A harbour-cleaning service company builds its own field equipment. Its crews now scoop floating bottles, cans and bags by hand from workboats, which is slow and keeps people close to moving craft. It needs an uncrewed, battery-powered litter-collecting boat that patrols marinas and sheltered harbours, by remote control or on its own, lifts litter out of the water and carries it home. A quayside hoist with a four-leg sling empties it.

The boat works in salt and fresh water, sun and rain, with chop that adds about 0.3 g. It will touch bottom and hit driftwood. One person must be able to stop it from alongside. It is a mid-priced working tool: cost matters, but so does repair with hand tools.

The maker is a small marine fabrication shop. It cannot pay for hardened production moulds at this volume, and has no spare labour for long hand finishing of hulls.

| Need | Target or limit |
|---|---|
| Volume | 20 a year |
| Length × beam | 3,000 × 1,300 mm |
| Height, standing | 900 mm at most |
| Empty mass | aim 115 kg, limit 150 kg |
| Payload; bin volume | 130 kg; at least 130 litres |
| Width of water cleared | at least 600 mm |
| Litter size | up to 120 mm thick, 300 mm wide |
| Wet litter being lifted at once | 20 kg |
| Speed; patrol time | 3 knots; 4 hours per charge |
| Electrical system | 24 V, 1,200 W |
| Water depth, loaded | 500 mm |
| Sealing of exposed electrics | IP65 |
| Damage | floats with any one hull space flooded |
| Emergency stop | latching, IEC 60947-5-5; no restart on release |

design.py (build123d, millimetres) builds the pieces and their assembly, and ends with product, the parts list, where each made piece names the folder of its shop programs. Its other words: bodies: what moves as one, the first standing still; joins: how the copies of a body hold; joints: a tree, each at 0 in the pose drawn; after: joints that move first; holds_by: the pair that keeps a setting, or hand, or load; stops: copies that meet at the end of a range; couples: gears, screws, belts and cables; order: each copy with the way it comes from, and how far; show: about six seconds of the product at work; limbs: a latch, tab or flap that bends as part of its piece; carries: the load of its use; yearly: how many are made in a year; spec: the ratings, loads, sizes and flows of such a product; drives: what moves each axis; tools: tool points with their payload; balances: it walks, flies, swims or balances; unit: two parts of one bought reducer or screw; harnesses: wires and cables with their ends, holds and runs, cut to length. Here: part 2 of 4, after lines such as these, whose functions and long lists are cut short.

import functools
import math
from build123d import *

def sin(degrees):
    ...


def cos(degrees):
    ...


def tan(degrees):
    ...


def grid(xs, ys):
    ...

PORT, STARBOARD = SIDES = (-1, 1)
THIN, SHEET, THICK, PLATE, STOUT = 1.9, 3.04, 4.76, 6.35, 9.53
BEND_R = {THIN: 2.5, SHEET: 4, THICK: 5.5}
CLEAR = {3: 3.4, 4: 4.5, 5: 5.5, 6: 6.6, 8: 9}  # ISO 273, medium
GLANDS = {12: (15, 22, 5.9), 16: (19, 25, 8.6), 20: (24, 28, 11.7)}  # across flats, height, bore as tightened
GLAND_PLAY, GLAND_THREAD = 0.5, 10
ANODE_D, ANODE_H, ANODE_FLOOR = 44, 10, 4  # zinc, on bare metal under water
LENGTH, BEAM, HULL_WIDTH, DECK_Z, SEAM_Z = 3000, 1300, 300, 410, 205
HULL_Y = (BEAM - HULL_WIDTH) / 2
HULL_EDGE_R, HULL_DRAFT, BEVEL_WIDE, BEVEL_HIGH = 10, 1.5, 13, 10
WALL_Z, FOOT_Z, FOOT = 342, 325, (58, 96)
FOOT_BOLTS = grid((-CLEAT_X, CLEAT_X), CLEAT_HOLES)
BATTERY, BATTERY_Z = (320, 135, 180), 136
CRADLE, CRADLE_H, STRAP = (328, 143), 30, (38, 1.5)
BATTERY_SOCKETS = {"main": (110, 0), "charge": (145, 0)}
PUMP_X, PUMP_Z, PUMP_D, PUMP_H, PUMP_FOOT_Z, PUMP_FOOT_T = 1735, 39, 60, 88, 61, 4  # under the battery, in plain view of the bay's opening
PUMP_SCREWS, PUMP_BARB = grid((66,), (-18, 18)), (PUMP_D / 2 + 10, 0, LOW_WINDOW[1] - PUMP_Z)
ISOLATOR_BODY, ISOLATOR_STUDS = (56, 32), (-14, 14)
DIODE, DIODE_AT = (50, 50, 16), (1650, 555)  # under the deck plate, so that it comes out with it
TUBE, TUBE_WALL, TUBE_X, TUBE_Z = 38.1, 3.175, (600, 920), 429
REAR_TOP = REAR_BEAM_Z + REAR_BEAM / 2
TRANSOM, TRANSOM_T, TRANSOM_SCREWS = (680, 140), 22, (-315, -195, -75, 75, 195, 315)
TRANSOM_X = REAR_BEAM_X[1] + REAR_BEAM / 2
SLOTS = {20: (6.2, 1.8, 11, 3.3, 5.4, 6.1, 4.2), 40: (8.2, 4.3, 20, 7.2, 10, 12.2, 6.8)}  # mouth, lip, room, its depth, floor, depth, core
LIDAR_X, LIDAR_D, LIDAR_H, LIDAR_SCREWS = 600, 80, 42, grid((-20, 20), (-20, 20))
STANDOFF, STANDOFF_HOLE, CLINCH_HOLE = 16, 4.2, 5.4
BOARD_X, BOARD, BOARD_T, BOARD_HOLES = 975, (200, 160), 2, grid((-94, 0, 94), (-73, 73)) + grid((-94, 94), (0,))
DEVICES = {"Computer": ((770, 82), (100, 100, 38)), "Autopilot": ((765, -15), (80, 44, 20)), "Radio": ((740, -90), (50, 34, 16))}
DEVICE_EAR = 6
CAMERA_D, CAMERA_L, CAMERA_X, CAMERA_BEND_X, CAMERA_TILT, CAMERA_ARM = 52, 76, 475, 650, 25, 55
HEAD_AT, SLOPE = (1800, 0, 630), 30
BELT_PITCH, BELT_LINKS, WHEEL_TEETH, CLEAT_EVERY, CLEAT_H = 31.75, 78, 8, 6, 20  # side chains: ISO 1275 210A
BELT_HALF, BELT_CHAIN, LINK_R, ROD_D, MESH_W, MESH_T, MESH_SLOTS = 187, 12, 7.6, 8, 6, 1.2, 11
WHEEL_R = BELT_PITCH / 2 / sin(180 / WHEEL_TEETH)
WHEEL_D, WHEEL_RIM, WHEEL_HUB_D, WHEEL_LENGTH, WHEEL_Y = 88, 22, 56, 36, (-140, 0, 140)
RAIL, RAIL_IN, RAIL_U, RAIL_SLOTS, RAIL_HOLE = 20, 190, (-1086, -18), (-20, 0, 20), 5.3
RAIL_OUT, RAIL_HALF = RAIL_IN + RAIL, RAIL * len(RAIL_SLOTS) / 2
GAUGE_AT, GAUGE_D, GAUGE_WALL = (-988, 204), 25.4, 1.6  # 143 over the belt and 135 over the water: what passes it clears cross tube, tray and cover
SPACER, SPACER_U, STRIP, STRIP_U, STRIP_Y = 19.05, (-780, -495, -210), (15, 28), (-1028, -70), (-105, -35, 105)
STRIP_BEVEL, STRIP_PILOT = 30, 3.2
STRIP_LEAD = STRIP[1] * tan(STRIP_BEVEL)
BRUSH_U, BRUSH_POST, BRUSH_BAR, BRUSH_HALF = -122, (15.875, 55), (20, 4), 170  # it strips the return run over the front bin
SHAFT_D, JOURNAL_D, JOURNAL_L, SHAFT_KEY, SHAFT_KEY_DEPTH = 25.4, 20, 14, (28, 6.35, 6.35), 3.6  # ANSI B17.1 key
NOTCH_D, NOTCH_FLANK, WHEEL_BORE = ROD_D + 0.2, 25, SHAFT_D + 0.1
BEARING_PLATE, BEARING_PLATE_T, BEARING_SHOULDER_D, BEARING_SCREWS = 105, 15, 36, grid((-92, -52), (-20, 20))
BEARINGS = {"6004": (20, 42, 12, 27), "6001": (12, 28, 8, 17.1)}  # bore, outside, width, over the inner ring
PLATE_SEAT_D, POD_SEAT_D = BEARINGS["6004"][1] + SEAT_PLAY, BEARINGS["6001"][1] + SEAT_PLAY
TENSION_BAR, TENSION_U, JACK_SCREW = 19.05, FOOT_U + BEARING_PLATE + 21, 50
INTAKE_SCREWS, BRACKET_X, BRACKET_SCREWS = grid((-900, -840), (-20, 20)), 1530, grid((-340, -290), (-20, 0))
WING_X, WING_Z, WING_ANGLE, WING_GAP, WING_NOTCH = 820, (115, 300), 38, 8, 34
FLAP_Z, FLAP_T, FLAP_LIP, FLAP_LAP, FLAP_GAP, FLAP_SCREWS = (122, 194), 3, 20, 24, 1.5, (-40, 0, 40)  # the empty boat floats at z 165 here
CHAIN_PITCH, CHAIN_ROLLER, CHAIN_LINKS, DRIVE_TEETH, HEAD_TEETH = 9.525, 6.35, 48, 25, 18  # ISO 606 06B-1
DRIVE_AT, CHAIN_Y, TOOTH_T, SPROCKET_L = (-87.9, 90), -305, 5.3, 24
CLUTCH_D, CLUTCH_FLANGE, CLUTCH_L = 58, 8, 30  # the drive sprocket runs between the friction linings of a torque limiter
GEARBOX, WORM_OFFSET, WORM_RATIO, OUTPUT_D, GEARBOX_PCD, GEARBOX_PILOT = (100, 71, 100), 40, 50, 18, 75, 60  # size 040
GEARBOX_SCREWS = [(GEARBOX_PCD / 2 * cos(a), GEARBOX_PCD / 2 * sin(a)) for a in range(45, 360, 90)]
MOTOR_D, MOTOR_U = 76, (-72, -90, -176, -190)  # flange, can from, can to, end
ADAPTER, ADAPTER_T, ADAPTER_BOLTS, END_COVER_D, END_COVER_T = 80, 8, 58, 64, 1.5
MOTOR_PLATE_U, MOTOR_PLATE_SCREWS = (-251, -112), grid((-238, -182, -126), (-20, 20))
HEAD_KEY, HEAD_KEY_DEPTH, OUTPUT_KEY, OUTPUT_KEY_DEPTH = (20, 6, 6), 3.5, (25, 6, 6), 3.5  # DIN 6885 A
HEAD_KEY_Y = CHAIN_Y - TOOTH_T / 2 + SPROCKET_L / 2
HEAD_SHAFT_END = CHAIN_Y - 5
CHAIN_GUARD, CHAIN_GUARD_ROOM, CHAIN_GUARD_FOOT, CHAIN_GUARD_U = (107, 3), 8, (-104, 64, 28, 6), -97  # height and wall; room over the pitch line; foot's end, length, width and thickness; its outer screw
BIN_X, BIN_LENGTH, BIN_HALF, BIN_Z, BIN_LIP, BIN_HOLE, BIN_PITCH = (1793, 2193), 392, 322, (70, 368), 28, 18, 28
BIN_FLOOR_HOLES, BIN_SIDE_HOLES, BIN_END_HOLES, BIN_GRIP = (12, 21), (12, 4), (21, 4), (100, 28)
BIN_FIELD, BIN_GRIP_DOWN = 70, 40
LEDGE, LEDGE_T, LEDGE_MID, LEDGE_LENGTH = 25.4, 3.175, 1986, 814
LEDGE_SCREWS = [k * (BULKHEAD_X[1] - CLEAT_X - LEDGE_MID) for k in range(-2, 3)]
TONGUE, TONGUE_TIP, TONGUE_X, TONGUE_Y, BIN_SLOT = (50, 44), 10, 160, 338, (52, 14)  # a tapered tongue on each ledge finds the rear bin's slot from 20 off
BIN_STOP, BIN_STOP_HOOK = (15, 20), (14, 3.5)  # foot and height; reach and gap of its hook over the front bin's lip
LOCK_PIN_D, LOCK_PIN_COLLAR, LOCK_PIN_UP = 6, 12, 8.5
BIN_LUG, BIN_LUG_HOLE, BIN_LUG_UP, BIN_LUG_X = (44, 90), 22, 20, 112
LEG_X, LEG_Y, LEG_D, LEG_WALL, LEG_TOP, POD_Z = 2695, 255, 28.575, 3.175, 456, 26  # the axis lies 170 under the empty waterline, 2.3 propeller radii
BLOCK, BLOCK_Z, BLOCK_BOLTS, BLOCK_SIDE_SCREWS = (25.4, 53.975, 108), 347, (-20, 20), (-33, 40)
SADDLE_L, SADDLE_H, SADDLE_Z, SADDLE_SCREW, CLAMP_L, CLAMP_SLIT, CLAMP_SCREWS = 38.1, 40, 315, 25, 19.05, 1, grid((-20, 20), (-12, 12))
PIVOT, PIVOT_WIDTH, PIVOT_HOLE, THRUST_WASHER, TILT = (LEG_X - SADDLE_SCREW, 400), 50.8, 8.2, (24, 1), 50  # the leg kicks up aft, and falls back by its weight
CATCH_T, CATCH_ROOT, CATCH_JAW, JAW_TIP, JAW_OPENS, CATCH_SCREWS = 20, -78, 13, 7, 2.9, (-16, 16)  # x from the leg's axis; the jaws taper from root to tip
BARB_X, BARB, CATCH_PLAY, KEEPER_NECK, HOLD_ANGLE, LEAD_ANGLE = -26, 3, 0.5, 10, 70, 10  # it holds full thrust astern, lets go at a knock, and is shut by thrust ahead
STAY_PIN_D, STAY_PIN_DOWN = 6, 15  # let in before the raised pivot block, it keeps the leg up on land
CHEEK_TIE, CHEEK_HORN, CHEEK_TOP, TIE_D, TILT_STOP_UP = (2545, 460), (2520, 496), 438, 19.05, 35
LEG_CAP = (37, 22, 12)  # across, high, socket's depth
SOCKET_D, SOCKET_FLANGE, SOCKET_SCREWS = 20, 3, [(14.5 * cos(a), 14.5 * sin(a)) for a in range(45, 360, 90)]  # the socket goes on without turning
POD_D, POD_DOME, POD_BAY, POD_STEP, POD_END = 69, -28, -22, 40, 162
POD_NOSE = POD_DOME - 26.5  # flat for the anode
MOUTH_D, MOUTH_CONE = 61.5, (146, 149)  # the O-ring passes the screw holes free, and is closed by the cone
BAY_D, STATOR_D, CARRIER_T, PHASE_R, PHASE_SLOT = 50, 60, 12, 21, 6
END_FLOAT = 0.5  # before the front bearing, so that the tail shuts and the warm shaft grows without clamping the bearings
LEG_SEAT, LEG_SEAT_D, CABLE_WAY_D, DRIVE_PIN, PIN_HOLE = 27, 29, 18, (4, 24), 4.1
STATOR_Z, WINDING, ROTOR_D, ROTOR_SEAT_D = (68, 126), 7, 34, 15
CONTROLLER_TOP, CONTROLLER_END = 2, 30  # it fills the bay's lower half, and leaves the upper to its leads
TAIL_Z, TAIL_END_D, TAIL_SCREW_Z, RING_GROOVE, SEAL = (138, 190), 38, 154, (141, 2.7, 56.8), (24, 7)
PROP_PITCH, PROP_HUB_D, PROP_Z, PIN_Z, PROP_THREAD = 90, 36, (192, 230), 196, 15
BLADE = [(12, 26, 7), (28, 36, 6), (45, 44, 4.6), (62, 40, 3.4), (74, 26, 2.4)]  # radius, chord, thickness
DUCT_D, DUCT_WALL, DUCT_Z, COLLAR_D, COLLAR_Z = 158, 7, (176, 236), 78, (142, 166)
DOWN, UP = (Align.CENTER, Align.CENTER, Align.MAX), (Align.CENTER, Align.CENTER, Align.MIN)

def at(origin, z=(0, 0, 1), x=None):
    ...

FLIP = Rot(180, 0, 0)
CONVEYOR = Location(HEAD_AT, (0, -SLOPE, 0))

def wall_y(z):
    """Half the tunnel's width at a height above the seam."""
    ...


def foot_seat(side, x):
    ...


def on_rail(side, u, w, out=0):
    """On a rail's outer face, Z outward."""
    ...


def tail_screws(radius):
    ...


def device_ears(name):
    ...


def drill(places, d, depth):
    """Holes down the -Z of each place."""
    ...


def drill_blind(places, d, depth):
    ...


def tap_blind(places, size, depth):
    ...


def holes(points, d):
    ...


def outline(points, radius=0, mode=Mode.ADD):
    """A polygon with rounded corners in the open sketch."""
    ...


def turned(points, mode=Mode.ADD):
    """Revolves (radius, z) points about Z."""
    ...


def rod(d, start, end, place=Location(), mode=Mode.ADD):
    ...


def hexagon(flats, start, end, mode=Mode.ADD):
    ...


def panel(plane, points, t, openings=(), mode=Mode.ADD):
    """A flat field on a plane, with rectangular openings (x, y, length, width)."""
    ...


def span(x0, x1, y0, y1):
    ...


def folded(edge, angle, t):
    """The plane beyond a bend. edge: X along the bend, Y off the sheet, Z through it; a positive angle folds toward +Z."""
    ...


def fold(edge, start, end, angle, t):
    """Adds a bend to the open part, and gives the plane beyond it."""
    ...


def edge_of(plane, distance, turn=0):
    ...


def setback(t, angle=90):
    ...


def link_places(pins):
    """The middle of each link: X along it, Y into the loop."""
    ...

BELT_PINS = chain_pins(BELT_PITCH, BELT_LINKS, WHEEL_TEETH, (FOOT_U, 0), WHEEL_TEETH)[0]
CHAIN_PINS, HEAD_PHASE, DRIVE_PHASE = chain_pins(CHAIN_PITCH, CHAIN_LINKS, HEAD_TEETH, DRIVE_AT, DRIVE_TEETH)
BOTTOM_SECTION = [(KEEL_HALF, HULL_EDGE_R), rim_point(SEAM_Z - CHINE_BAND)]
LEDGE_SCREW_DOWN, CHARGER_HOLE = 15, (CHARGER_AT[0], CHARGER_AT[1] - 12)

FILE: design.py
def make_gauge_bar():
    with BuildPart() as part:
        with BuildSketch():
            Circle(GAUGE_D / 2)
            Circle(GAUGE_D / 2 - GAUGE_WALL, mode=Mode.SUBTRACT)
        extrude(amount=RAIL_OUT, both=True)
    return part.part


def make_rail_spacer():
    with BuildPart() as part:
        Box(SPACER, 2 * RAIL_IN, SPACER)
        tap_blind([at((0, side * RAIL_IN, 0), (0, side, 0)) for side in SIDES], 5, 13)
        drill([Pos(0, y, SPACER / 2) for y in STRIP_Y], CLEAR[4], SPACER)
    return part.part


def make_wear_strip():
    with BuildPart() as part:
        with BuildSketch(Plane.XZ):
            outline([(STRIP_U[0], 0), (STRIP_U[1], 0), (STRIP_U[1] - STRIP_LEAD, STRIP[1]), (STRIP_U[0] + STRIP_LEAD, STRIP[1])])
        extrude(amount=STRIP[0] / 2, both=True)
        drill_blind([Pos(u, 0) * FLIP for u in SPACER_U], STRIP_PILOT, 16)
    return part.part


def make_brush_post():
    d, length = BRUSH_POST
    with BuildPart() as part:
        rod(d, 0, length)
        drill([Pos(0, 0, length)], CLEAR[5], length)
    return part.part


ANODE_U = sum(u for u, _ in BEARING_SCREWS) / len(BEARING_SCREWS)


def make_bearing_plate():
    outside, width = PLATE_SEAT_D, BEARINGS["6004"][2]
    with BuildPart() as part:
        with BuildSketch():
            outline(span(-BEARING_PLATE, RAIL_HALF, -RAIL_HALF, RAIL_HALF), 8)
            holes(BEARING_SCREWS, CLEAR[5])
            holes([(0, 0)], BEARING_SHOULDER_D)
            holes([(ANODE_U, 0), (CHAIN_GUARD_U, 0)], 5)  # M5, for the anode at the foot and the chain guard at the head
        extrude(amount=-BEARING_PLATE_T)
        turned([(0, 0), (outside / 2 + 0.4, 0), (outside / 2, -0.4), (outside / 2, -width), (0, -width)], Mode.SUBTRACT)  # 6004 seat, H7
    return part.part


def keyseat(place, key, depth):
    with BuildSketch(Plane(place)) as seat:
        SlotOverall(key[0], key[1])
    extrude(seat.sketch, -depth, mode=Mode.SUBTRACT)


WHEEL_KEY_Y = [y - WHEEL_RIM / 2 + WHEEL_LENGTH / 2 for y in WHEEL_Y]
HEAD_JOURNAL, FOOT_JOURNAL, SPROCKET_SEAT = JOURNAL_D + 0.01, JOURNAL_D - 0.3, JOURNAL_D - 0.02  # the foot bushes close by up to 0.2 when pressed in, wet and warm


def shaft_end(d, drive=False):
    """Radius and distance from the shaft's middle, from its end in to the bar."""
    last, end = (SPROCKET_SEAT, -HEAD_SHAFT_END) if drive else (d, RAIL_OUT + JOURNAL_L)
    step = [(last / 2, RAIL_OUT + JOURNAL_L + 1), (d / 2, RAIL_OUT + JOURNAL_L)] if drive else []
    shoulder = RAIL_OUT - (0.5 if d == FOOT_JOURNAL else 0)
    return [(last / 2 - 1, end), (last / 2, end - 1), *step, (d / 2, shoulder), (SHAFT_D / 2 - 0.5, shoulder), (SHAFT_D / 2, shoulder - 0.5)]


def conveyor_shaft(d, drive):
    port, starboard = [(r, -z) for r, z in shaft_end(d, drive)], shaft_end(d)[::-1]
    turned([(0, port[0][1]), *port, *starboard, (0, starboard[-1][1])])
    for y in WHEEL_KEY_Y:
        keyseat(at((SHAFT_D / 2, 0, y), (1, 0, 0), (0, 0, 1)), SHAFT_KEY, SHAFT_KEY_DEPTH)


def make_head_shaft():
    with BuildPart() as part:
        conveyor_shaft(HEAD_JOURNAL, True)
        keyseat(at((JOURNAL_D / 2, 0, HEAD_KEY_Y), (1, 0, 0), (0, 0, 1)), HEAD_KEY, HEAD_KEY_DEPTH)
    return part.part


def make_foot_shaft():
    with BuildPart() as part:
        conveyor_shaft(FOOT_JOURNAL, False)
    return part.part


BUSH_D = PLATE_SEAT_D + 0.09


def make_foot_bush():  # caught between the shoulders of its plate and the shaft
    bore, _, width, _ = BEARINGS["6004"]
    with BuildPart() as part:
        turned([(bore / 2, 0), (BUSH_D / 2, 0), (BUSH_D / 2, width - 0.8), (BUSH_D / 2 - 0.8, width), (bore / 2, width)])
    return part.part


def keyway_top(d, key, depth):
    return round(d / 2 - depth + key[2] + 0.2, 2)


def keyed_bore(d, key, depth, length, screw_z, hub_d):
    """Bore, keyway toward +X, and an M6 set screw over the key."""
    drill([Pos(0, 0, length)], d, length)
    Box(keyway_top(d, key, depth), key[1], length, align=(Align.MIN, Align.CENTER, Align.MIN), mode=Mode.SUBTRACT)
    drill([at((hub_d / 2, 0, screw_z), (1, 0, 0))], 6, hub_d / 2 - d / 4)


WHEEL_SCREW_Z, SPROCKET_SCREW_Z = (WHEEL_RIM + WHEEL_LENGTH) / 2, 15
NOTCH_SIDE = [(s * cos(NOTCH_FLANK) - NOTCH_D / 2 * sin(NOTCH_FLANK), s * sin(NOTCH_FLANK) + NOTCH_D / 2 * cos(NOTCH_FLANK)) for s in (0, NOTCH_D)]


def make_belt_wheel():
    with BuildPart() as part:
        with BuildSketch():
            Circle(WHEEL_D / 2)
            with PolarLocations(WHEEL_R, WHEEL_TEETH):
                Circle(NOTCH_D / 2, mode=Mode.SUBTRACT)
                outline(NOTCH_SIDE + [(x, -y) for x, y in NOTCH_SIDE[::-1]], mode=Mode.SUBTRACT)
        extrude(amount=WHEEL_RIM)
        rod(WHEEL_HUB_D, WHEEL_RIM, WHEEL_LENGTH)
        keyed_bore(WHEEL_BORE, SHAFT_KEY, SHAFT_KEY_DEPTH, WHEEL_LENGTH, WHEEL_SCREW_Z, WHEEL_HUB_D)
        turned([(0, WHEEL_LENGTH), (SHAFT_D / 2 + 0.8, WHEEL_LENGTH), (0, WHEEL_LENGTH - SHAFT_D / 2 - 0.8)], Mode.SUBTRACT)
    return part.part


def make_tension_block():
    with BuildPart() as part:
        Box(TENSION_BAR, 2 * RAIL_HALF, TENSION_BAR)
        drill([Pos(0, w, TENSION_BAR / 2) for w in (-20, 20)], CLEAR[5], TENSION_BAR)
        drill([at((TENSION_BAR / 2, 0, 0), (1, 0, 0))], 6, TENSION_BAR)
    return part.part


def make_motor_plate():  # its toe lies on the head's bearing plate, which takes the chain's pull off the screws; its corner closes the chain guard's back
    (u, w), (heel, step), toe, margin = DRIVE_AT, MOTOR_PLATE_U, RAIL_HALF + 0.1, 41
    with BuildPart() as part:
        with BuildSketch():
            outline([(heel, -RAIL_HALF), (step, -RAIL_HALF), (step, toe), (RAIL_HALF + 6, toe), (u + margin, w + margin), (u - margin, w + margin), (u - margin - 16, w - 20), (heel, RAIL_HALF + 4)], 5)
            holes(MOTOR_PLATE_SCREWS, CLEAR[5])
            with Locations((SPACER_U[-1], 0)):
                SlotOverall(30, 20, mode=Mode.SUBTRACT)
            with Locations(DRIVE_AT):
                holes(GEARBOX_SCREWS, CLEAR[6])
                Circle(GEARBOX_PILOT / 2 + 0.1, mode=Mode.SUBTRACT)
        extrude(amount=STOUT)
    return part.part


def round_chain(room):
    """A face round the chain and both sprockets, in the motor plate's frame."""
    toward, distance = math.degrees(math.atan2(DRIVE_AT[1], DRIVE_AT[0])), math.hypot(*DRIVE_AT)
    r0, r1 = (CHAIN_PITCH / 2 / sin(180 / teeth) + room for teeth in (HEAD_TEETH, DRIVE_TEETH))
    apart = math.degrees(math.acos((r0 - r1) / distance))
    head = [(r0 * cos(a), r0 * sin(a)) for a in (toward + apart, toward + 180, toward - apart)]
    drive = [(DRIVE_AT[0] + r1 * cos(a), DRIVE_AT[1] + r1 * sin(a)) for a in (toward - apart, toward, toward + apart)]
    return Face(Wire([Edge.make_three_point_arc(*head), Edge.make_line(head[2], drive[0]), Edge.make_three_point_arc(*drive), Edge.make_line(drive[2], head[0])]))


def make_chain_guard():  # a cup over the chain; z = 0 lies on the head's bearing plate, and its wall is cut out round the gearbox
    (high, t), (end, length, wide, thick) = CHAIN_GUARD, CHAIN_GUARD_FOOT
    with BuildPart() as part:
        extrude(round_chain(CHAIN_GUARD_ROOM + t), high, dir=(0, 0, 1))
        with Locations((end, 0, 0)):
            Box(length, wide, thick, align=(Align.MIN, Align.CENTER, Align.MIN))
        extrude(round_chain(CHAIN_GUARD_ROOM), high - t, dir=(0, 0, 1), mode=Mode.SUBTRACT)
        with Locations((DRIVE_AT[0] + GEARBOX[0] / 2 + 4, DRIVE_AT[1] - GEARBOX[2] / 2 - 3, 0)):
            Box(200, 200, STOUT + GEARBOX[1] - BEARING_PLATE_T + 1.5, align=(Align.MAX, Align.MIN, Align.MIN), mode=Mode.SUBTRACT)
        drill([Pos(u, 0, thick) for u in (ANODE_U, CHAIN_GUARD_U)], CLEAR[5], thick)
    return part.part


def in_profile(u, w):
    """x and z of a point of the conveyor."""
    point = (CONVEYOR * Pos(u, 0, w)).position
    return (point.X, point.Z)


BRACKET_FOOT, BRACKET_KNEE = Plane(foot_seat(STARBOARD, BRACKET_X)), 66


def make_conveyor_bracket(side):
    foot, half, knee = BRACKET_FOOT, 45, BRACKET_KNEE
    with BuildPart() as part:
        panel(foot, span(-half, half, -FOOT[1] / 2, knee), THICK)
        web = fold(edge_of(foot, knee), -half, half, 90 + HULL_DRAFT, THICK)
        reach = web.origin.Y - RAIL_OUT - setback(THICK)
        panel(web, span(-half, half, 0, reach), THICK)
        ear = fold(edge_of(web, reach), -half, half, -90, THICK)
        top = lambda x: HEAD_AT[2] + (BRACKET_X + x - HEAD_AT[0]) * tan(SLOPE) + 11 - ear.origin.Z
        panel(ear, [(-half, 0), (half, 0), (half, top(25)), (25, top(25)), (-half, top(-half))], THICK)
        drill([foot.location * Pos(*bolt, THICK) for bolt in FOOT_BOLTS], CLEAR[8], THICK)
        drill([on_rail(STARBOARD, u, w, THICK) for u, w in BRACKET_SCREWS], CLEAR[5], THICK)
        if side == PORT:
            mirror(about=Plane.XZ, mode=Mode.REPLACE)
    return part.part


WING_MID, WING_HALF = sum(WING_Z) / 2, (WING_Z[1] - WING_Z[0]) / 2


def wing_edge(side):
    return Plane((WING_X, side * RAIL_OUT, WING_MID), x_dir=(0, 0, -side), z_dir=(0, side, 0))


def along_wing(y):
    return (y - folded(wing_edge(STARBOARD), WING_ANGLE, SHEET).origin.Y) / sin(WING_ANGLE)


def vee_y(z):
    """Half the tunnel's width at a height below the chine."""
    (y0, z0), (y1, z1) = BOTTOM_SECTION
    rise = (y1 - y0) / (z1 - z0)
    return HULL_Y - y0 - (z - z0) * rise - HULL_EDGE_R * math.hypot(1, rise)


FLAP_ENDS = [Vector(WING_MID - z, along_wing(vee_y(z) - FLAP_GAP)) for z in FLAP_Z]
FLAP_HALF, FLAP_SLANT = (FLAP_ENDS[0] - FLAP_ENDS[1]).length / 2, (FLAP_ENDS[0] - FLAP_ENDS[1]).get_angle(Vector(1, 0))


def flap_on_wing(side):
    middle = (FLAP_ENDS[0] + FLAP_ENDS[1]) / 2
    return Location((side * middle.X, middle.Y), side * FLAP_SLANT) * Pos(0, -FLAP_LIP - FLAP_LAP / 2)


def flap_seat(side):
    """On the wing's inner face at the flap's screws: Y toward the hull's vee, Z into the intake."""
    return folded(wing_edge(side), WING_ANGLE, SHEET).location * flap_on_wing(side) * Rot(0, 180, 0)


def make_intake_plate(side):  # hangs the conveyor's foot from the cross tube, and leads litter to the belt
    x, top = TUBE_X[1], TUBE_Z + TUBE / 2 + 10
    with BuildPart() as part:
        with BuildSketch(Plane.XZ.offset(-RAIL_OUT)):
            outline([(WING_X, WING_Z[0]), (WING_X + 16, WING_Z[0]), in_profile(-915, RAIL_HALF + 6), in_profile(-915, -RAIL_HALF), in_profile(-825, -RAIL_HALF), in_profile(-825, 56),
                     (x + 32, top - 60), (x + 32, top), (x - 32, top), (x - 32, top - 90), (WING_X + 6, in_profile(*GAUGE_AT)[1] + 16), (WING_X + 6, WING_Z[1]), (WING_X, WING_Z[1])])
            holes([in_profile(*screw) for screw in INTAKE_SCREWS], CLEAR[5])
            with Locations((x, TUBE_Z)):
                Rectangle(TUBE + 0.3, TUBE + 0.3, mode=Mode.SUBTRACT)
        extrude(amount=-SHEET)
        wing = fold(wing_edge(STARBOARD), -WING_HALF, WING_HALF, WING_ANGLE, SHEET)
        heel, toe = [(flap_on_wing(STARBOARD) * Pos(FLAP_HALF, s * FLAP_LAP / 2)).position for s in SIDES]
        reach = along_wing(wall_y(SEAM_Z) - WING_GAP)
        panel(wing, [(-WING_HALF, 0), (WING_HALF, 0), (WING_HALF, WING_NOTCH), (heel.X, WING_NOTCH + 20), (heel.X, heel.Y), (toe.X, toe.Y),
                     (toe.X - (toe.Y - reach) / tan(FLAP_SLANT), reach), (-WING_HALF, reach)], SHEET)
        drill([flap_seat(STARBOARD) * Pos(z, 0) for z in FLAP_SCREWS], CLEAR[5], SHEET)
        if side == PORT:
            mirror(about=Plane.XZ, mode=Mode.REPLACE)
    return part.part


def make_intake_flap():
    with BuildPart() as part:
        with BuildSketch():
            outline(span(-FLAP_HALF, FLAP_HALF, -FLAP_LAP / 2, FLAP_LAP / 2 + FLAP_LIP), 3)
            holes(grid(FLAP_SCREWS, (0,)), CLEAR[5])
        extrude(amount=FLAP_T)
    return part.part


def make_flap_strip():
    with BuildPart() as part:
        with BuildSketch():
            RectangleRounded(2 * FLAP_HALF, FLAP_LAP - 4, 3)
            holes(grid(FLAP_SCREWS, (0,)), CLEAR[5])
        extrude(amount=THIN)
    return part.part


# ---------------------------------------------------------------- bin

BIN_FLOOR_HALF, BIN_SIDE, BIN_LIP_FLAT = BIN_HALF - setback(THIN), BIN_Z[1] - BIN_Z[0] - 2 * setback(THIN), BIN_LIP - BEND_R[THIN]
BIN_END = (2 * (BIN_HALF - THIN - 0.1), BIN_Z[1] - BIN_Z[0] - setback(THIN))


def perforation(counts, y=0):
    return [((i - (counts[0] - 1) / 2) * BIN_PITCH, y + (j - (counts[1] - 1) / 2) * BIN_PITCH, BIN_HOLE, BIN_HOLE) for i in range(counts[0]) for j in range(counts[1])]


def make_bin_body():
    half = BIN_LENGTH / 2
    with BuildPart() as part:
        for turn in (0, 180):
            side = fold(edge_of(Plane.XY, BIN_FLOOR_HALF, turn), -half, half, 90, THIN)
            lip = fold(edge_of(side, BIN_SIDE), -half, half, -90, THIN)
            panel(lip, span(-half, half, 0, BIN_LIP_FLAT), THIN)
        with Locations((0, 0, BIN_Z[1] - BIN_Z[0])), GridLocations(2 * TONGUE_X, 2 * TONGUE_Y, 2, 2):
            Box(*BIN_SLOT, THIN, align=DOWN, mode=Mode.SUBTRACT)
        for turn in (0, 180):
            panel(folded(edge_of(Plane.XY, BIN_FLOOR_HALF, turn), 90, THIN), span(-half, half, 0, BIN_SIDE), THIN, perforation(BIN_SIDE_HOLES, BIN_FIELD))
        panel(Plane.XY, span(-half, half, -BIN_FLOOR_HALF, BIN_FLOOR_HALF), THIN, perforation(BIN_FLOOR_HOLES))
    return part.part


def make_bin_end():  # its lip turns inward, so the two bins stand wall to wall
    half, high = BIN_END[0] / 2, BIN_END[1]
    with BuildPart() as part:
        lip = fold(edge_of(Plane.XY, high), -half, half, -90, THIN)
        panel(lip, span(-half, half, 0, BIN_END_LIP), THIN)
        panel(Plane.XY, span(-half, half, 0, high), THIN, perforation(BIN_END_HOLES, BIN_FIELD))
        with BuildSketch(Plane((0, high - BIN_GRIP_DOWN, 0))):
            SlotOverall(*BIN_GRIP)
        extrude(amount=THIN, mode=Mode.SUBTRACT)
    return part.part


BIN_END_LIP, BIN_RIB_T, BIN_RIB_H, BIN_RIB_SNIPE = 12, THICK, 50, 5


def make_bin_rib():  # welded to the floor and both sides
    half = BIN_HALF - THIN - 0.15
    end = [(half - BIN_RIB_SNIPE, 0), (half, BIN_RIB_SNIPE), (half, BIN_RIB_H)]
    with BuildPart() as part:
        with BuildSketch():
            outline(end + [(-y, z) for y, z in end[::-1]])
        extrude(amount=BIN_RIB_T)
    return part.part


def make_bin_lug():  # takes a sling's hook
    wide, high = BIN_LUG
    with BuildPart() as part:
        with BuildSketch():
            Circle(wide / 2)
            outline(span(-wide / 2, wide / 2, wide / 2 - high, 0))
            holes([(0, 0)], BIN_LUG_HOLE)
        extrude(amount=THICK)
    return part.part


def make_bin_tongue():
    half = [(TONGUE[0] / 2, 0), (TONGUE[0] / 2, LOCK_PIN_UP), (TONGUE_TIP / 2, TONGUE[1])]
    with BuildPart() as part:
        with BuildSketch() as blank:
            outline(half + [(-x, y) for x, y in half[::-1]])
            fillet(blank.vertices().group_by(Axis.Y)[-1], 4)
            holes([(0, LOCK_PIN_UP)], LOCK_PIN_HOLE)
        extrude(amount=THICK)
    return part.part


def make_bin_stop():  # x = 0 meets the front bin's lip
    (foot, high), (reach, gap) = BIN_STOP, BIN_STOP_HOOK
    with BuildPart() as part:
        with BuildSketch() as blank:
            outline([(-foot, 0), (0, 0), (0, gap), (reach / 2, gap), (reach, 2 * gap), (reach, high), (-foot, high)])
            fillet(blank.vertices().group_by(Axis.Y)[-1], 4)
        extrude(amount=THICK / 2, both=True)
    return part.part


LOCK_PIN_HOLE, TONGUE_OUT = LOCK_PIN_D + 0.1, wall_y(BIN_Z[1]) - TONGUE_Y - THICK / 2


def make_bin_ledge():
    with BuildPart() as part:
        with BuildSketch(Plane.YZ):
            outline([(0, 0), (LEDGE, 0), (LEDGE, LEDGE_T), (LEDGE_T, LEDGE_T), (LEDGE_T, LEDGE), (0, LEDGE)])
        extrude(amount=LEDGE_LENGTH / 2, both=True)
        drill([at((x, LEDGE_T, LEDGE_SCREW_DOWN), (0, 1, 0)) for x in LEDGE_SCREWS], CLEAR[8], LEDGE_T)
    return part.part


# ---------------------------------------------------------------- thrusters

BLOCK_X = TRANSOM_X + TRANSOM_T + BLOCK[0] / 2
TILT_STOP = tuple(Vector(*PIVOT) + Vector(SADDLE_SCREW - (LEG_D + TIE_D) / 2, TILT_STOP_UP).rotate(Axis.Z, TILT))[:2]
STAY_PIN = tuple(Vector(*PIVOT) + Vector(SADDLE_SCREW - CLAMP_SLIT - SADDLE_L - STAY_PIN_D / 2, -STAY_PIN_DOWN).rotate(Axis.Z, TILT - 2))[:2]
CATCH_Z = BLOCK_Z - (BLOCK[2] + CATCH_T) / 2
CHEEK_SCREWS = [*grid((BLOCK_X,), [BLOCK_Z + z for z in BLOCK_SIDE_SCREWS]), (PIVOT[0], SADDLE_Z), CHEEK_TIE, TILT_STOP]


def make_bracket_cheek():
    front, back, low, hook = TRANSOM_X + TRANSOM_T + 0.5, LEG_X - 5, BLOCK_Z - BLOCK[2] / 2, REAR_TOP + THIN + 0.5
    own = lambda points: [(x - BLOCK_X, z - BLOCK_Z) for x, z in points]
    with BuildPart() as part:
        with BuildSketch():
            outline(own([(front, low), (back, low), (back, CHEEK_TOP - 20), (back - 28, CHEEK_TOP), (front + 20, CHEEK_TOP), (front + 6, CHEEK_HORN[1] - 28),
                         (front - 18, CHEEK_HORN[1]), (CHEEK_HORN[0] + 18, CHEEK_HORN[1] - 4), (CHEEK_HORN[0], CHEEK_HORN[1] - 22), (CHEEK_HORN[0], hook), (front, hook + 2)]), 4)
            holes(own(CHEEK_SCREWS), CLEAR[8])
            holes(own([PIVOT]), PIVOT_HOLE)
            holes(own([STAY_PIN]), 12)  # M12 x 1.5
            holes(own([(front - 16, CHEEK_TIE[1])]), 24)
        extrude(amount=PLATE)
    return part.part


def make_bracket_block():
    with BuildPart() as part:
        Box(*BLOCK)
        drill([at((BLOCK[0] / 2, 0, z), (1, 0, 0)) for z in BLOCK_BOLTS], 8, BLOCK[0])
        tap_blind([at((0, side * BLOCK[1] / 2, z), (0, side, 0)) for side in SIDES for z in BLOCK_SIDE_SCREWS], 8, 17)
        tap_blind([Pos(0, y, -BLOCK[2] / 2) * FLIP for y in CATCH_SCREWS], 5, 10.5)
    return part.part


def make_bracket_tie():
    with BuildPart() as part:
        Cylinder(TIE_D / 2, BLOCK[1])
        tap_blind([at((0, 0, side * BLOCK[1] / 2), (0, 0, side)) for side in SIDES], 8, 17)
    return part.part


def clamp_half(length, width):
    with BuildSketch() as plan:
        outline(span(CLAMP_SLIT, CLAMP_SLIT + length, -width / 2, width / 2))
        holes([(0, 0)], LEG_D)
    extrude(plan.sketch, SADDLE_H / 2, both=True)


def make_leg_saddle():  # the leg lies in it, and pushes the boat by it
    with BuildPart() as part:
        clamp_half(SADDLE_L, BLOCK[1])
        tap_blind([at((SADDLE_SCREW, side * BLOCK[1] / 2, 0), (0, side, 0)) for side in SIDES], 8, 17)
    return part.part


def make_pivot_block():
    with BuildPart() as part:
        clamp_half(SADDLE_L, PIVOT_WIDTH)
        tap_blind([at((CLAMP_SLIT, y, z), (-1, 0, 0)) for y, z in CLAMP_SCREWS], 5, 13)
        drill([at((SADDLE_SCREW, PIVOT_WIDTH / 2, 0), (0, 1, 0))], PIVOT_HOLE, PIVOT_WIDTH)
    return part.part


def make_leg_clamp():
    with BuildPart() as part:
        clamp_half(CLAMP_L, PIVOT_WIDTH)
        drill([at((CLAMP_SLIT, y, z), (-1, 0, 0)) for y, z in CLAMP_SCREWS], CLEAR[5], CLAMP_L)
    return part.part


def make_leg():
    with BuildPart() as part:
        with BuildSketch():
            Circle(LEG_D / 2)
            Circle(LEG_D / 2 - LEG_WALL, mode=Mode.SUBTRACT)
        extrude(amount=LEG_TOP - POD_Z - LEG_SEAT)
    return part.part


JAW_Y, BARB_FACE, JAW_END = KEEPER_NECK / 2 + BARB + CATCH_PLAY, BARB / tan(HOLD_ANGLE), BARB_X + 5


def make_leg_keeper():  # an arrowhead on the leg's front
    neck, shoulder = KEEPER_NECK / 2, BARB_X - BARB_FACE
    half = [(0, neck), (BARB_X, neck), (shoulder, neck + BARB), (shoulder - 1, neck + BARB), (shoulder - 1 - (BARB + 1) / tan(LEAD_ANGLE), neck - 1)]
    with BuildPart() as part:
        with BuildSketch():
            outline(half + [(x, -y) for x, y in half[::-1]], 0.6)
            holes([(0, 0)], LEG_D)
        extrude(amount=STOUT / 2, both=True)
    return part.part


def make_leg_catch():  # its barbed jaws lie slack behind the keeper's head, and hold the leg down going astern
    back, wide, outer = BLOCK_X - LEG_X - BLOCK[0] / 2 + 1, PIVOT_WIDTH / 2, JAW_Y + CATCH_JAW
    outside = [(back, wide), (CATCH_ROOT - 7, wide), (CATCH_ROOT - 4, outer), (JAW_END, JAW_Y + JAW_TIP)]
    mouth = [(CATCH_ROOT, JAW_Y), (BARB_X - BARB_FACE, JAW_Y), (BARB_X, JAW_Y - BARB), (BARB_X + 2, JAW_Y - BARB), (JAW_END, JAW_Y - BARB / 2)]
    with BuildPart() as part:
        with BuildSketch():
            outline(outside + [(x, -y) for x, y in outside[::-1]], 3)
            outline(mouth + [(x, -y) for x, y in mouth[::-1]], mode=Mode.SUBTRACT)
            holes([(CATCH_ROOT, 0)], 2 * JAW_Y)
            holes(grid((BLOCK_X - LEG_X,), CATCH_SCREWS), CLEAR[5])
        extrude(amount=CATCH_T / 2, both=True)
    return part.part


LEG_SOCKET, CAP_BORE = LEG_D + 0.125, SOCKET_D + GLAND_PLAY


def make_leg_cap():
    d, high, deep = LEG_CAP
    with BuildPart() as part:
        turned([(CAP_BORE / 2, 0), (d / 2, 0), (d / 2, high - 1), (d / 2 - 1, high), (LEG_SOCKET / 2 + 0.5, high), (LEG_SOCKET / 2, high - 0.5), (LEG_SOCKET / 2, high - deep), (CAP_BORE / 2, high - deep)])
        tap_blind([Pos(*screw) * FLIP for screw in SOCKET_SCREWS], 3, 6)
    return part.part

def make_pod_body():
    with BuildPart() as part:
        with Locations((0, 0, POD_DOME)):
            Sphere(POD_D / 2, arc_size2=0, align=DOWN)
        rod(POD_D, POD_DOME, POD_END)
        split(bisect_by=Plane.XY.offset(POD_NOSE), keep=Keep.TOP)
        tap_blind([Pos(0, 0, POD_NOSE) * FLIP], 5, 14)
        turned([(0, POD_BAY), (BAY_D / 2, POD_BAY), (BAY_D / 2, POD_STEP), (STATOR_D / 2, POD_STEP), (STATOR_D / 2, MOUTH_CONE[0]),
                (MOUTH_D / 2, MOUTH_CONE[1]), (MOUTH_D / 2, POD_END - 1), (MOUTH_D / 2 + 0.5, POD_END), (0, POD_END)], Mode.SUBTRACT)
        leg = at((POD_D / 2, 0, 0), (1, 0, 0))
        drill([leg], LEG_SEAT_D, POD_D / 2 - LEG_SEAT)
        drill([leg], CABLE_WAY_D, POD_D / 2 - 10)
        drill(tail_screws(POD_D / 2), CLEAR[4], 8)
    return part.part


PHASES, CARRIER_NOTCHES = [(PHASE_R * cos(a), PHASE_R * sin(a)) for a in (120, 180, 240)], 6
SPIGOT_D, TAIL_NECK_D, SHOULDER_D = STATOR_D - 0.05, MOUTH_D - 0.15, 23


def make_bearing_carrier():
    outside, depth = POD_SEAT_D, BEARINGS["6001"][2] + END_FLOAT
    with BuildPart() as part:
        turned([(SHOULDER_D / 2, 0), (SPIGOT_D / 2 - 0.5, 0), (SPIGOT_D / 2, 0.5), (SPIGOT_D / 2, CARRIER_T - 0.5), (SPIGOT_D / 2 - 0.5, CARRIER_T),
                (outside / 2 + 0.5, CARRIER_T), (outside / 2, CARRIER_T - 0.5), (outside / 2, CARRIER_T - depth), (SHOULDER_D / 2, CARRIER_T - depth)])  # 6001 seat, H7
        with BuildSketch():
            with PolarLocations(PHASE_R + STATOR_D / 4, CARRIER_NOTCHES):
                SlotCenterToCenter(STATOR_D / 2, PHASE_SLOT)
        extrude(amount=CARRIER_T, mode=Mode.SUBTRACT)
    return part.part


def make_pod_tail():
    outside, width = POD_SEAT_D, BEARINGS["6001"][2]
    (front, end), (groove, groove_width, groove_d), seals = TAIL_Z, RING_GROOVE, TAIL_Z[1] - 2 * SEAL[1]
    with BuildPart() as part:
        turned([(outside / 2 + 0.5, front), (SPIGOT_D / 2 - 0.5, front), (SPIGOT_D / 2, front + 0.5), (SPIGOT_D / 2, MOUTH_CONE[1]),
                (TAIL_NECK_D / 2, MOUTH_CONE[1] + 1), (TAIL_NECK_D / 2, POD_END), (POD_D / 2, POD_END), (POD_D / 2, POD_END + 6),
                (TAIL_END_D / 2, end), (SEAL[0] / 2 + 0.5, end), (SEAL[0] / 2, end - 1), (SEAL[0] / 2, seals), (10, seals), (10, front + width + 2), (SHOULDER_D / 2, front + width + 2),
                (SHOULDER_D / 2, front + width), (outside / 2, front + width), (outside / 2, front + 0.5)])  # seats: 6001, and two DIN 3760 12 x 24 x 7 seals
        turned(span(groove_d / 2, POD_D / 2, groove, groove + groove_width), Mode.SUBTRACT)
        tap_blind(tail_screws(MOUTH_D / 2), 4, 10)
    return part.part


PROP_JOURNAL, SEAL_TRACK, PROP_SEAT, THREAD_RELIEF = 12.005, 11.95, 11, (6, 2.5)  # journals and track are plunge ground; the seals pass the pin hole free
SHAFT_FRONT = POD_STEP + CARRIER_T - BEARINGS["6001"][2]
SHAFT_SHOULDER = PROP_Z[1] - 5


def make_propeller_shaft():
    seat, end, rear = ROTOR_SEAT_D / 2 - 0.02, PROP_Z[1] + PROP_THREAD, TAIL_Z[0] + BEARINGS["6001"][2]
    with BuildPart() as part:
        turned([(0, SHAFT_FRONT), (5.5, SHAFT_FRONT), (PROP_JOURNAL / 2, SHAFT_FRONT + 0.5), (PROP_JOURNAL / 2, POD_STEP + CARRIER_T), (seat, POD_STEP + CARRIER_T), (seat, TAIL_Z[0]),
                (PROP_JOURNAL / 2, TAIL_Z[0]), (PROP_JOURNAL / 2, rear), (SEAL_TRACK / 2, rear + 1), (SEAL_TRACK / 2, TAIL_Z[1]), (PROP_SEAT / 2, PROP_Z[0]),
                (PROP_SEAT / 2, SHAFT_SHOULDER - 1), (5, SHAFT_SHOULDER), (4, SHAFT_SHOULDER), (4, end - 1), (3, end), (0, end)])  # M8
        turned(span(THREAD_RELIEF[0] / 2, 5, SHAFT_SHOULDER, SHAFT_SHOULDER + THREAD_RELIEF[1]), Mode.SUBTRACT)
        drill([at((8, 0, PIN_Z), (1, 0, 0))], PIN_HOLE, 16)
    return part.part


def make_propeller(side):  # right-handed to starboard, left-handed to port
    with BuildPart() as blade:
        for radius, chord, thickness in BLADE:
            with BuildSketch(Plane.YZ.offset(radius)):
                with Locations((0, sum(PROP_Z) / 2)):
                    Ellipse(chord / 2, thickness / 2, rotation=side * math.degrees(math.atan(PROP_PITCH / (2 * math.pi * radius))))
        loft()
    with BuildPart() as part:
        turned([(0, PROP_Z[0]), (PROP_HUB_D / 2, PROP_Z[0]), (PROP_HUB_D / 2, PROP_Z[1] - 5), (PROP_HUB_D / 2 - 5, PROP_Z[1]), (0, PROP_Z[1])])
        with PolarLocations(0, 3, 60):
            add(blade.part)
        rod(PROP_SEAT + 0.3, PROP_Z[0], SHAFT_SHOULDER, mode=Mode.SUBTRACT)
        rod(8.4, *PROP_Z, mode=Mode.SUBTRACT)
        with Locations((0, 0, PIN_Z + 2)):
            Box(26, 4.2, 10, align=DOWN, mode=Mode.SUBTRACT)
    return part.part


def make_propeller_guard():
    inner, (front, end) = DUCT_D / 2, DUCT_Z
    with BuildPart() as part:
        with BuildSketch(Plane.XZ):
            outline([(inner + 3, front), (inner + DUCT_WALL, front + 2), (inner + DUCT_WALL, front + 16), (inner + 3, end), (inner, end), (inner, front + 14)], 1)
            outline(span(POD_D / 2 + 0.2, COLLAR_D / 2, *COLLAR_Z))
        revolve(axis=Axis.Z)
        for turn in (60, 180, 300):
            with BuildSketch(Plane.XZ.rotated((0, 0, turn))):
                outline([(POD_D / 2 + 2, COLLAR_Z[0] + 1), (inner + 5, front + 2), (inner + 3, front + 16), (POD_D / 2 + 2, COLLAR_Z[1] - 1)])
            extrude(amount=3, both=True)
        drill(tail_screws(COLLAR_D / 2 + 1), 9, 1.5)
        drill(tail_screws(COLLAR_D / 2), CLEAR[4], 8)
    return part.part


# ---------------------------------------------------------------- standard parts

CAP_HEADS = {3: (5.5, 2.5), 4: (7, 3), 5: (8.5, 4), 6: (10, 5), 6.35: (9.5, 4.76), 8: (13, 6)}  # head, key
BUTTON_HEADS = {4: (7.6, 2.2, 2.5), 5: (9.5, 2.75, 3), 6: (10.5, 3.3, 4), 8: (14, 4.4, 5)}  # head, height, key
NUTS = {5: (8, 4.7, 6.2), 6: (10, 5.2, 7), 8: (13, 6.8, 9.2)}  # across flats, height, height with its insert


def shank(d, length):
    return [(0, -length), (d / 2 - 0.5, -length), (d / 2, 0.5 - length), (d / 2, 0)]


def make_cap_screw(d, length):
    head, key = CAP_HEADS[d]
    with BuildPart() as part:
        turned([*shank(d, length), (head / 2, 0), (head / 2, 0.9 * d), (head / 2 - 0.08 * d, d), (0, d)])
        hexagon(key, 0.45 * d, d, Mode.SUBTRACT)
    return part.part


def make_button_screw(d, length):
    head, high, key = BUTTON_HEADS[d]
    with BuildPart() as part:
        with BuildSketch(Plane.XZ):
            with BuildLine():
                Polyline((0.62 * key, high), (0, high), *shank(d, length), (head / 2, 0), (head / 2, 0.15 * high))
                RadiusArc((head / 2, 0.15 * high), (0.62 * key, high), -0.55 * head)
            make_face()
        revolve(axis=Axis.Z)
        hexagon(key, 0.3 * high, high, Mode.SUBTRACT)
    return part.part


def make_hex_screw(d, length):
    with BuildPart() as part:
        turned([*shank(d, length), (0, 0)])
        hexagon(NUTS[d][0], 0, 4)
    return part.part


def make_eye_bolt(length):
    with BuildPart() as part:
        turned([*shank(8, length), (10, 0), (10, 3), (6, 8), (0, 8)])
        with Locations(at((0, 0, 20), (0, 1, 0))):
            Torus(14, 4)
    return part.part


def make_lock_pin():
    """z = 0 is its shoulder; two sprung balls stand out behind the tongue."""
    r, collar = LOCK_PIN_D / 2, LOCK_PIN_COLLAR / 2
    with BuildPart() as part:
        turned([*shank(LOCK_PIN_D, 11), (collar, 0), (collar, 20), (collar + 5, 24), (collar + 5, 28), (r, 28), (r, 32), (0, 32)])
        with Locations(*[(s * (r - 0.7), 0, -THICK - 1.3) for s in SIDES]):
            Sphere(1.2)
    return part.part


def make_tapping_screw(length):
    with BuildPart() as part:
        turned([(0, -length), (0.4, -length), (2.1, 3.4 - length), (2.1, 0), (4, 0), (4, 2), (2.6, 3.5), (0, 3.5)])
        hexagon(3, 1.6, 3.5, Mode.SUBTRACT)
    return part.part


def make_set_screw(length):
    with BuildPart() as part:
        turned([*shank(6, length), (0, 0)])
        hexagon(3, -3, 0, Mode.SUBTRACT)
    return part.part


def make_nut(d, flats, high, with_insert=0):
    with BuildPart() as part:
        hexagon(flats, 0, high)
        if with_insert:
            turned([(0, high), (0.47 * flats, high), (0.4 * flats, with_insert), (0, with_insert)])
        rod(d, 0, high + with_insert, mode=Mode.SUBTRACT)
    return part.part


def make_ring(bore, outside, start, end):
    with BuildPart() as part:
        turned(span(bore / 2, outside / 2, start, end))
    return part.part


def make_bearing_ring(kind, inner):
    bore, outside, width, middle = BEARINGS[kind]
    return make_ring(bore, middle, 0, width) if inner else make_ring(middle + 0.1, outside, 0, width)


def make_clinch_nut():
    with BuildPart() as part:
        turned([(2, -0.9), (2.7, -0.9), (2.7, 0), (3.95, 0), (3.95, 2), (2, 2)])
    return part.part


def make_slot_nut(cell, d):
    """z = 0 is the profile's face."""
    mouth, lip, room, room_depth, floor, depth, _ = SLOTS[cell]
    half = [(mouth / 2 - 0.2, -0.4), (mouth / 2 - 0.2, -lip), (room / 2 - 0.6, -lip), (room / 2 - 0.6, -room_depth), (floor / 2, 0.6 - depth)]
    with BuildPart() as part:
        with BuildSketch(Plane.YZ):
            outline(half + [(-y, z) for y, z in half[::-1]])
        extrude(amount=1.2 * d, both=True)
        drill([Location()], d, depth)
    return part.part


def make_key(key):
    with BuildPart() as part:
        with BuildSketch():
            SlotOverall(key[0] - 0.2, key[1])
        extrude(amount=key[2])
    return part.part


def make_o_ring():
    with BuildPart() as part:
        Torus(RING_GROOVE[2] / 2 + 0.6, 1)
    return part.part


def make_drive_pin():
    with BuildPart() as part:
        rod(DRIVE_PIN[0], 0, DRIVE_PIN[1])
        chamfer(part.edges().filter_by(GeomType.CIRCLE), 0.4)
    return part.part


def make_gland(size):
    flats, high, bore = GLANDS[size]
    with BuildPart() as part:
        turned([(0, -GLAND_THREAD), (size / 2, -GLAND_THREAD), (size / 2, 5.5), (0.55 * flats, 5.5), (0.55 * flats, high - 6), (0.4 * flats, high), (0, high)])
        hexagon(flats, 0, 3.5)
        rod(bore, -GLAND_THREAD, high, mode=Mode.SUBTRACT)
    return part.part


def make_tie_mount():
    with BuildPart() as part:
        Box(24, 24, 2, align=UP)
        Box(12, 10, 7, align=UP)
        with Locations((0, 0, 2)):
            Box(6, 10, 2.5, align=UP, mode=Mode.SUBTRACT)
    return part.part


def make_fitting(points):
    """A round bought fitting from its (radius, z) outline."""
    with BuildPart() as part:
        turned(points)
    return part.part


BLIND_STANDOFF = [(0, 0), (2.1, 0), (2.1, STANDOFF), (1.5, STANDOFF), (1.5, STANDOFF - 8), (0, STANDOFF - 8)]
VENT = [(0, -10), (6, -10), (6, 0), (8.5, 0), (8.5, 3), (7, 5), (0, 5)]
VENT_PATCH = [(0, 0), (8, 0), (8, 0.5), (0, 0.5)]
BREATHER = [(0, -10), (6, -10), (6, 0), (10, 0), (10, 4), (16, 4), (16, 12), (13, 15), (0, 15)]
OUTLET = [(4, -34), (5, -34), (5, -14), (8, -14), (8, 0), (11, 0), (10, 2), (4, 2)]
AERIAL = [(0, -10), (6, -10), (6, 0), (11, 0), (11, 8), (9, 13), (5, 16), (0, 16)]
BELT_SOCKET = [(0, -14), (10, -14), (10, 0), (18, 0), (18, 5), (10, 5), (10, 18), (0, 18)]
BELT_PLUG = [(0, 18), (10, 18), (10, 6), (17, 6), (17, 26), (14.5, 28), (14.5, 58), (16, 60), (16, 72), (10, 78), (8, 94), (0, 94)]
CHARGE_SOCKET = [(0, -14), (10, -14), (10, 0), (17, 0), (17, 9), (15, 11), (5, 11), (5, 9), (0, 9)]
DRAIN_PLUG = [(0, -10), (8, -10), (8, 0), (11, 0), (11, 2), (7, 2), (7, 5), (0, 5)]
STAY_PLUNGER = [(0, -6), (6, -6), (6, 0), (8, 0), (8, 5), (6, 5), (6, 14), (12.5, 20), (12.5, 25), (8, 28), (0, 28)]  # its pin drawn back
ANODE = [(2.75, 0), (ANODE_D / 2, 0), (ANODE_D / 2 - 2, 3.5), (ANODE_D / 2 - 8, 7.5), (7, ANODE_H), (5, ANODE_H), (5, ANODE_FLOOR), (2.75, ANODE_FLOOR)]
STOP_BUTTON = [(0, -45), (10.5, -45), (10.5, -12), (11, -12), (11, 0), (15, 0), (15, 8), (9, 10), (9, 18), (20, 18), (20, 25), (14, 30), (0, 32)]


# ---------------------------------------------------------------- bought units

def make_battery():
    with BuildPart() as part:
        Box(*BATTERY, align=UP)
        fillet(part.edges(), 5)
        for spot, size in zip(BATTERY_SOCKETS.values(), ((22, 42), (14, 22))):
            with Locations((*spot, BATTERY[2])):
                Box(*size, 4, align=UP)
        with Locations((0, 0, BATTERY[2])), GridLocations(120, 0, 2, 1):
            Box(25, 100, 3, align=UP)  # lifting handles, lying flat
    return part.part


def make_battery_strap():
    inner = [(CRADLE[1] / 2, -THIN), (CRADLE[1] / 2, CRADLE_H), (BATTERY[1] / 2, BATTERY[2])]
    outer = [(y + STRAP[1], z + rise) for (y, z), rise in zip(inner, (-STRAP[1], 0, STRAP[1]))]
    with BuildPart() as part:
        with BuildSketch(Plane.YZ):
            for half, mode in ((outer, Mode.ADD), (inner, Mode.SUBTRACT)):
                outline(half + [(-y, z) for y, z in half[::-1]], mode=mode)
        extrude(amount=STRAP[0] / 2, both=True)
        with Locations((0, 0, BATTERY[2] + STRAP[1])):
            Box(STRAP[0] + 6, 45, 10, align=UP)
    return part.part


def make_bilge_pump():
    with BuildPart() as part:
        rod(PUMP_D, 0, PUMP_H - 20)
        rod(PUMP_D - 10, 0, PUMP_H)
        rod(10, -PUMP_BARB[0], 0, at(PUMP_BARB, (1, 0, 0)))
        with BuildSketch(Plane.XY.offset(PUMP_FOOT_Z)):
            outline(span(0, PUMP_SCREWS[0][0] + 8, -26, 26), 5)
            holes(PUMP_SCREWS, CLEAR[4])
        extrude(amount=PUMP_FOOT_T)
    return part.part


def make_belt_brush():  # z = 0 lies on its posts, and the bristles reach the slats
    wide, t = BRUSH_BAR
    with BuildPart() as part:
        Box(wide, 2 * RAIL_OUT, t, align=DOWN)
        drill([Pos(0, side * (RAIL_IN + RAIL / 2)) for side in SIDES], CLEAR[5], t)
        Box(8, 2 * BRUSH_HALF, 6, align=UP)
        Box(4, 2 * BRUSH_HALF, RAIL_HALF + BRUSH_POST[1] - WHEEL_R - MESH_W - MESH_T, align=UP)
    return part.part


def make_isolator():  # z = 0 lies under the deck
    d, high = ISOLATOR_BODY
    with BuildPart() as part:
        rod(d, -high, 0)
        rod(20, 0, 24)
        for y in ISOLATOR_STUDS:
            rod(8, -high - 14, -high, Pos(0, y))
    return part.part


def make_isolator_key():
    with BuildPart() as part:
        turned([(0, 25), (10, 25), (10, 16), (15, 16), (13, 52), (13, 60), (0, 60)])
        with BuildSketch(Plane.XZ):
            outline([(-12, 58), (12, 58), (18, 88), (-10, 84)], 4)
        extrude(amount=5, both=True)
    return part.part


def make_charge_diode():
    with BuildPart() as part:
        Box(*DIODE, align=UP)
        fillet(part.edges().filter_by(Axis.Z), 2)
        with Locations((-10, 0, DIODE[2])):
            Box(10, 24, 8, align=UP)  # the fuse's cap
    return part.part


def make_thruster_controller():
    with BuildPart() as part:
        rod(BAY_D - 0.2, POD_BAY, CONTROLLER_END)
        split(bisect_by=Plane.YZ.offset(CONTROLLER_TOP), keep=Keep.BOTTOM)
    return part.part


def make_thruster_socket():
    with BuildPart() as part:
        rod(LEG_CAP[0], 0, SOCKET_FLANGE)
        rod(SOCKET_D, -14, SOCKET_FLANGE + 16)
        drill([Pos(*screw, SOCKET_FLANGE) for screw in SOCKET_SCREWS], CLEAR[3], SOCKET_FLANGE)
    return part.part


PLUG_ELBOW = (0, 46, 34)


def make_thruster_plug():
    with BuildPart() as part:
        turned([(0, 16), (10, 16), (10, 5), (16, 5), (16, 20), (13, 22), (13, 44), (10, 48), (0, 48)])
        elbow = at((0, 0, PLUG_ELBOW[2]), (0, 1, 0))
        rod(20, 0, 24, elbow)
        rod(16, 24, PLUG_ELBOW[1], elbow)
    return part.part


def make_device(name):
    size = DEVICES[name][1]
    with BuildPart() as part:
        Box(*size, align=UP)
        fillet(part.edges().filter_by(Axis.Z), 3)
        if name == "Computer":
            with Locations((0, 0, size[2])), GridLocations(0, 8, 1, 11):
                Box(size[0], 5, 8, align=DOWN, mode=Mode.SUBTRACT)
        with BuildSketch():
            with Locations(*device_ears(name)):
                RectangleRounded(12, 2 * DEVICE_EAR + 4, 2)
            holes(device_ears(name), CLEAR[3])
        extrude(amount=BOARD_T)
    return part.part


def make_lidar():
    with BuildPart() as part:
        turned([(0, 0), (LIDAR_D / 2, 0), (LIDAR_D / 2, 16), (LIDAR_D / 2 - 3, 18), (LIDAR_D / 2 - 4, LIDAR_H), (0, LIDAR_H)])
        fillet(part.edges().sort_by(Axis.Z)[-1], 7)
        drill([Pos(*screw) * FLIP for screw in LIDAR_SCREWS], 3, 8)
    return part.part


def make_camera():  # it looks along +Y
    barrel = at((0, 0, CAMERA_D / 2 + 2), (0, 1, 0))
    with BuildPart() as part:
        rod(CAMERA_D, -CAMERA_L / 2, CAMERA_L / 2, barrel)
        fillet(part.edges().filter_by(GeomType.CIRCLE), 10)
        rod(26, CAMERA_L / 2 - 3, CAMERA_L / 2, barrel, Mode.SUBTRACT)
        Box(20, 26, 8, align=UP)
        drill([FLIP], 6.35, 9)
    return part.part


def make_belt():
    links, mesh_half = link_places(BELT_PINS), BELT_HALF - BELT_CHAIN + 2
    slot_step = 2 * (mesh_half - 6) / MESH_SLOTS
    with BuildPart() as slat:
        slots = [(-1.5, (k - (MESH_SLOTS - 1) / 2) * slot_step, 20, 6) for k in range(MESH_SLOTS)]
        panel(Plane.XZ.offset(MESH_W), span(-BELT_PITCH / 2 + 0.6, BELT_PITCH / 2 - 0.6, -mesh_half, mesh_half), MESH_T, slots)
    kinds = {}
    for high in (3, CLEAT_H):
        with BuildPart() as ribbed:
            add(slat.part)
            panel(Plane.XZ.offset(MESH_W + MESH_T), span(10.5, 13.5, 3 - mesh_half, mesh_half - 3), high)
        kinds[high] = ribbed.part
    with BuildPart() as part:
        with BuildSketch(Plane.XY.offset(-BELT_HALF), Plane.XY.offset(BELT_HALF - BELT_CHAIN)):
            with Locations(*BELT_PINS):
                Circle(LINK_R)
            with Locations(*links):
                Rectangle(BELT_PITCH, LINK_R)
        extrude(amount=BELT_CHAIN)
        with Locations(*BELT_PINS):
            Cylinder(ROD_D / 2, 2 * mesh_half)
        add([place * (kinds[CLEAT_H] if k % CLEAT_EVERY == 4 else kinds[3] if k % 2 == 0 else slat.part) for k, place in enumerate(links)], clean=False)
    return part.part


def make_chain():
    with BuildPart() as part:
        with BuildSketch(Plane.XY.offset(-5.9), Plane.XY.offset(2.9)):
            with Locations(*CHAIN_PINS):
                Circle(4.1)
            with Locations(*link_places(CHAIN_PINS)):
                Rectangle(CHAIN_PITCH, 6.4)
        extrude(amount=3)
        with Locations(*CHAIN_PINS):
            Cylinder(CHAIN_ROLLER / 2, 8)
    return part.part


def toothed_rim(teeth, phase, z=0):
    radius = CHAIN_PITCH / 2 / sin(180 / teeth)
    with BuildSketch(Plane.XY.offset(z)) as rim:
        Circle(radius + 2.4)
        with PolarLocations(radius, teeth, phase):
            Circle(CHAIN_ROLLER / 2 + 0.1, mode=Mode.SUBTRACT)
            Polygon((-1.4, -2.9), (4, -5.4), (4, 5.4), (-1.4, 2.9), align=None, mode=Mode.SUBTRACT)
    extrude(rim.sketch, TOOTH_T)


def make_head_sprocket():
    with BuildPart() as part:
        toothed_rim(HEAD_TEETH, -HEAD_PHASE)
        rod(JOURNAL_D + 20, 0, SPROCKET_L)
        keyed_bore(JOURNAL_D, HEAD_KEY, HEAD_KEY_DEPTH, SPROCKET_L, SPROCKET_SCREW_Z, JOURNAL_D + 20)
    return part.part


CLUTCH_SCREW_Z = CLUTCH_L - 5


def make_drive_sprocket():  # on its torque limiter: hub, linings, pressure plate, disc spring and setting nut
    r, plate, nut = CLUTCH_D / 2, CLUTCH_FLANGE + TOOTH_T, OUTPUT_D / 2 + 10
    with BuildPart() as part:
        turned([(0, 0), (r, 0), (r, plate + 4), (r - 2, plate + 4), (r - 2, plate + 5.5), (nut, plate + 7), (nut, CLUTCH_L), (0, CLUTCH_L)])
        toothed_rim(DRIVE_TEETH, DRIVE_PHASE, CLUTCH_FLANGE)
        keyed_bore(OUTPUT_D + 0.02, OUTPUT_KEY, OUTPUT_KEY_DEPTH, CLUTCH_L, CLUTCH_SCREW_Z, 2 * nut)
    return part.part


WORM_AXIS, OUTPUT_AXIS = at((0, 0, WORM_OFFSET), (1, 0, 0)), at((0, 0, 0), (0, 1, 0), (1, 0, 0))


def make_gearbox():
    half = GEARBOX[1] / 2
    with BuildPart() as part:
        with BuildSketch(Plane.XZ):
            RectangleRounded(GEARBOX[0], GEARBOX[2], 8)
        extrude(amount=half, both=True)
        with BuildSketch(Plane.YZ):
            outline(span(-half + 3, half - 3, 10, WORM_OFFSET + 31), 6)
        extrude(amount=GEARBOX[0] / 2 + 2, both=True)
        with Locations((0, 0, WORM_OFFSET + 31)), GridLocations(0, 10, 1, 5):
            Box(GEARBOX[0] - 16, 5, 4, align=DOWN, mode=Mode.SUBTRACT)
        rod(48, MOTOR_U[0] + ADAPTER_T, -30, WORM_AXIS)
        rod(GEARBOX_PILOT, -half - 2, half + 2, OUTPUT_AXIS)
        rod(70, -14, 14, OUTPUT_AXIS, Mode.SUBTRACT)
        rod(30.1, -half - 2, half + 2, OUTPUT_AXIS, Mode.SUBTRACT)
        rod(20, -24, 24, WORM_AXIS, Mode.SUBTRACT)
        rod(10.1, MOTOR_U[0], 36.1, WORM_AXIS, Mode.SUBTRACT)
        drill([at((u, side * half, w), (0, side, 0)) for side in SIDES for u, w in GEARBOX_SCREWS], 6, 11)
    return part.part
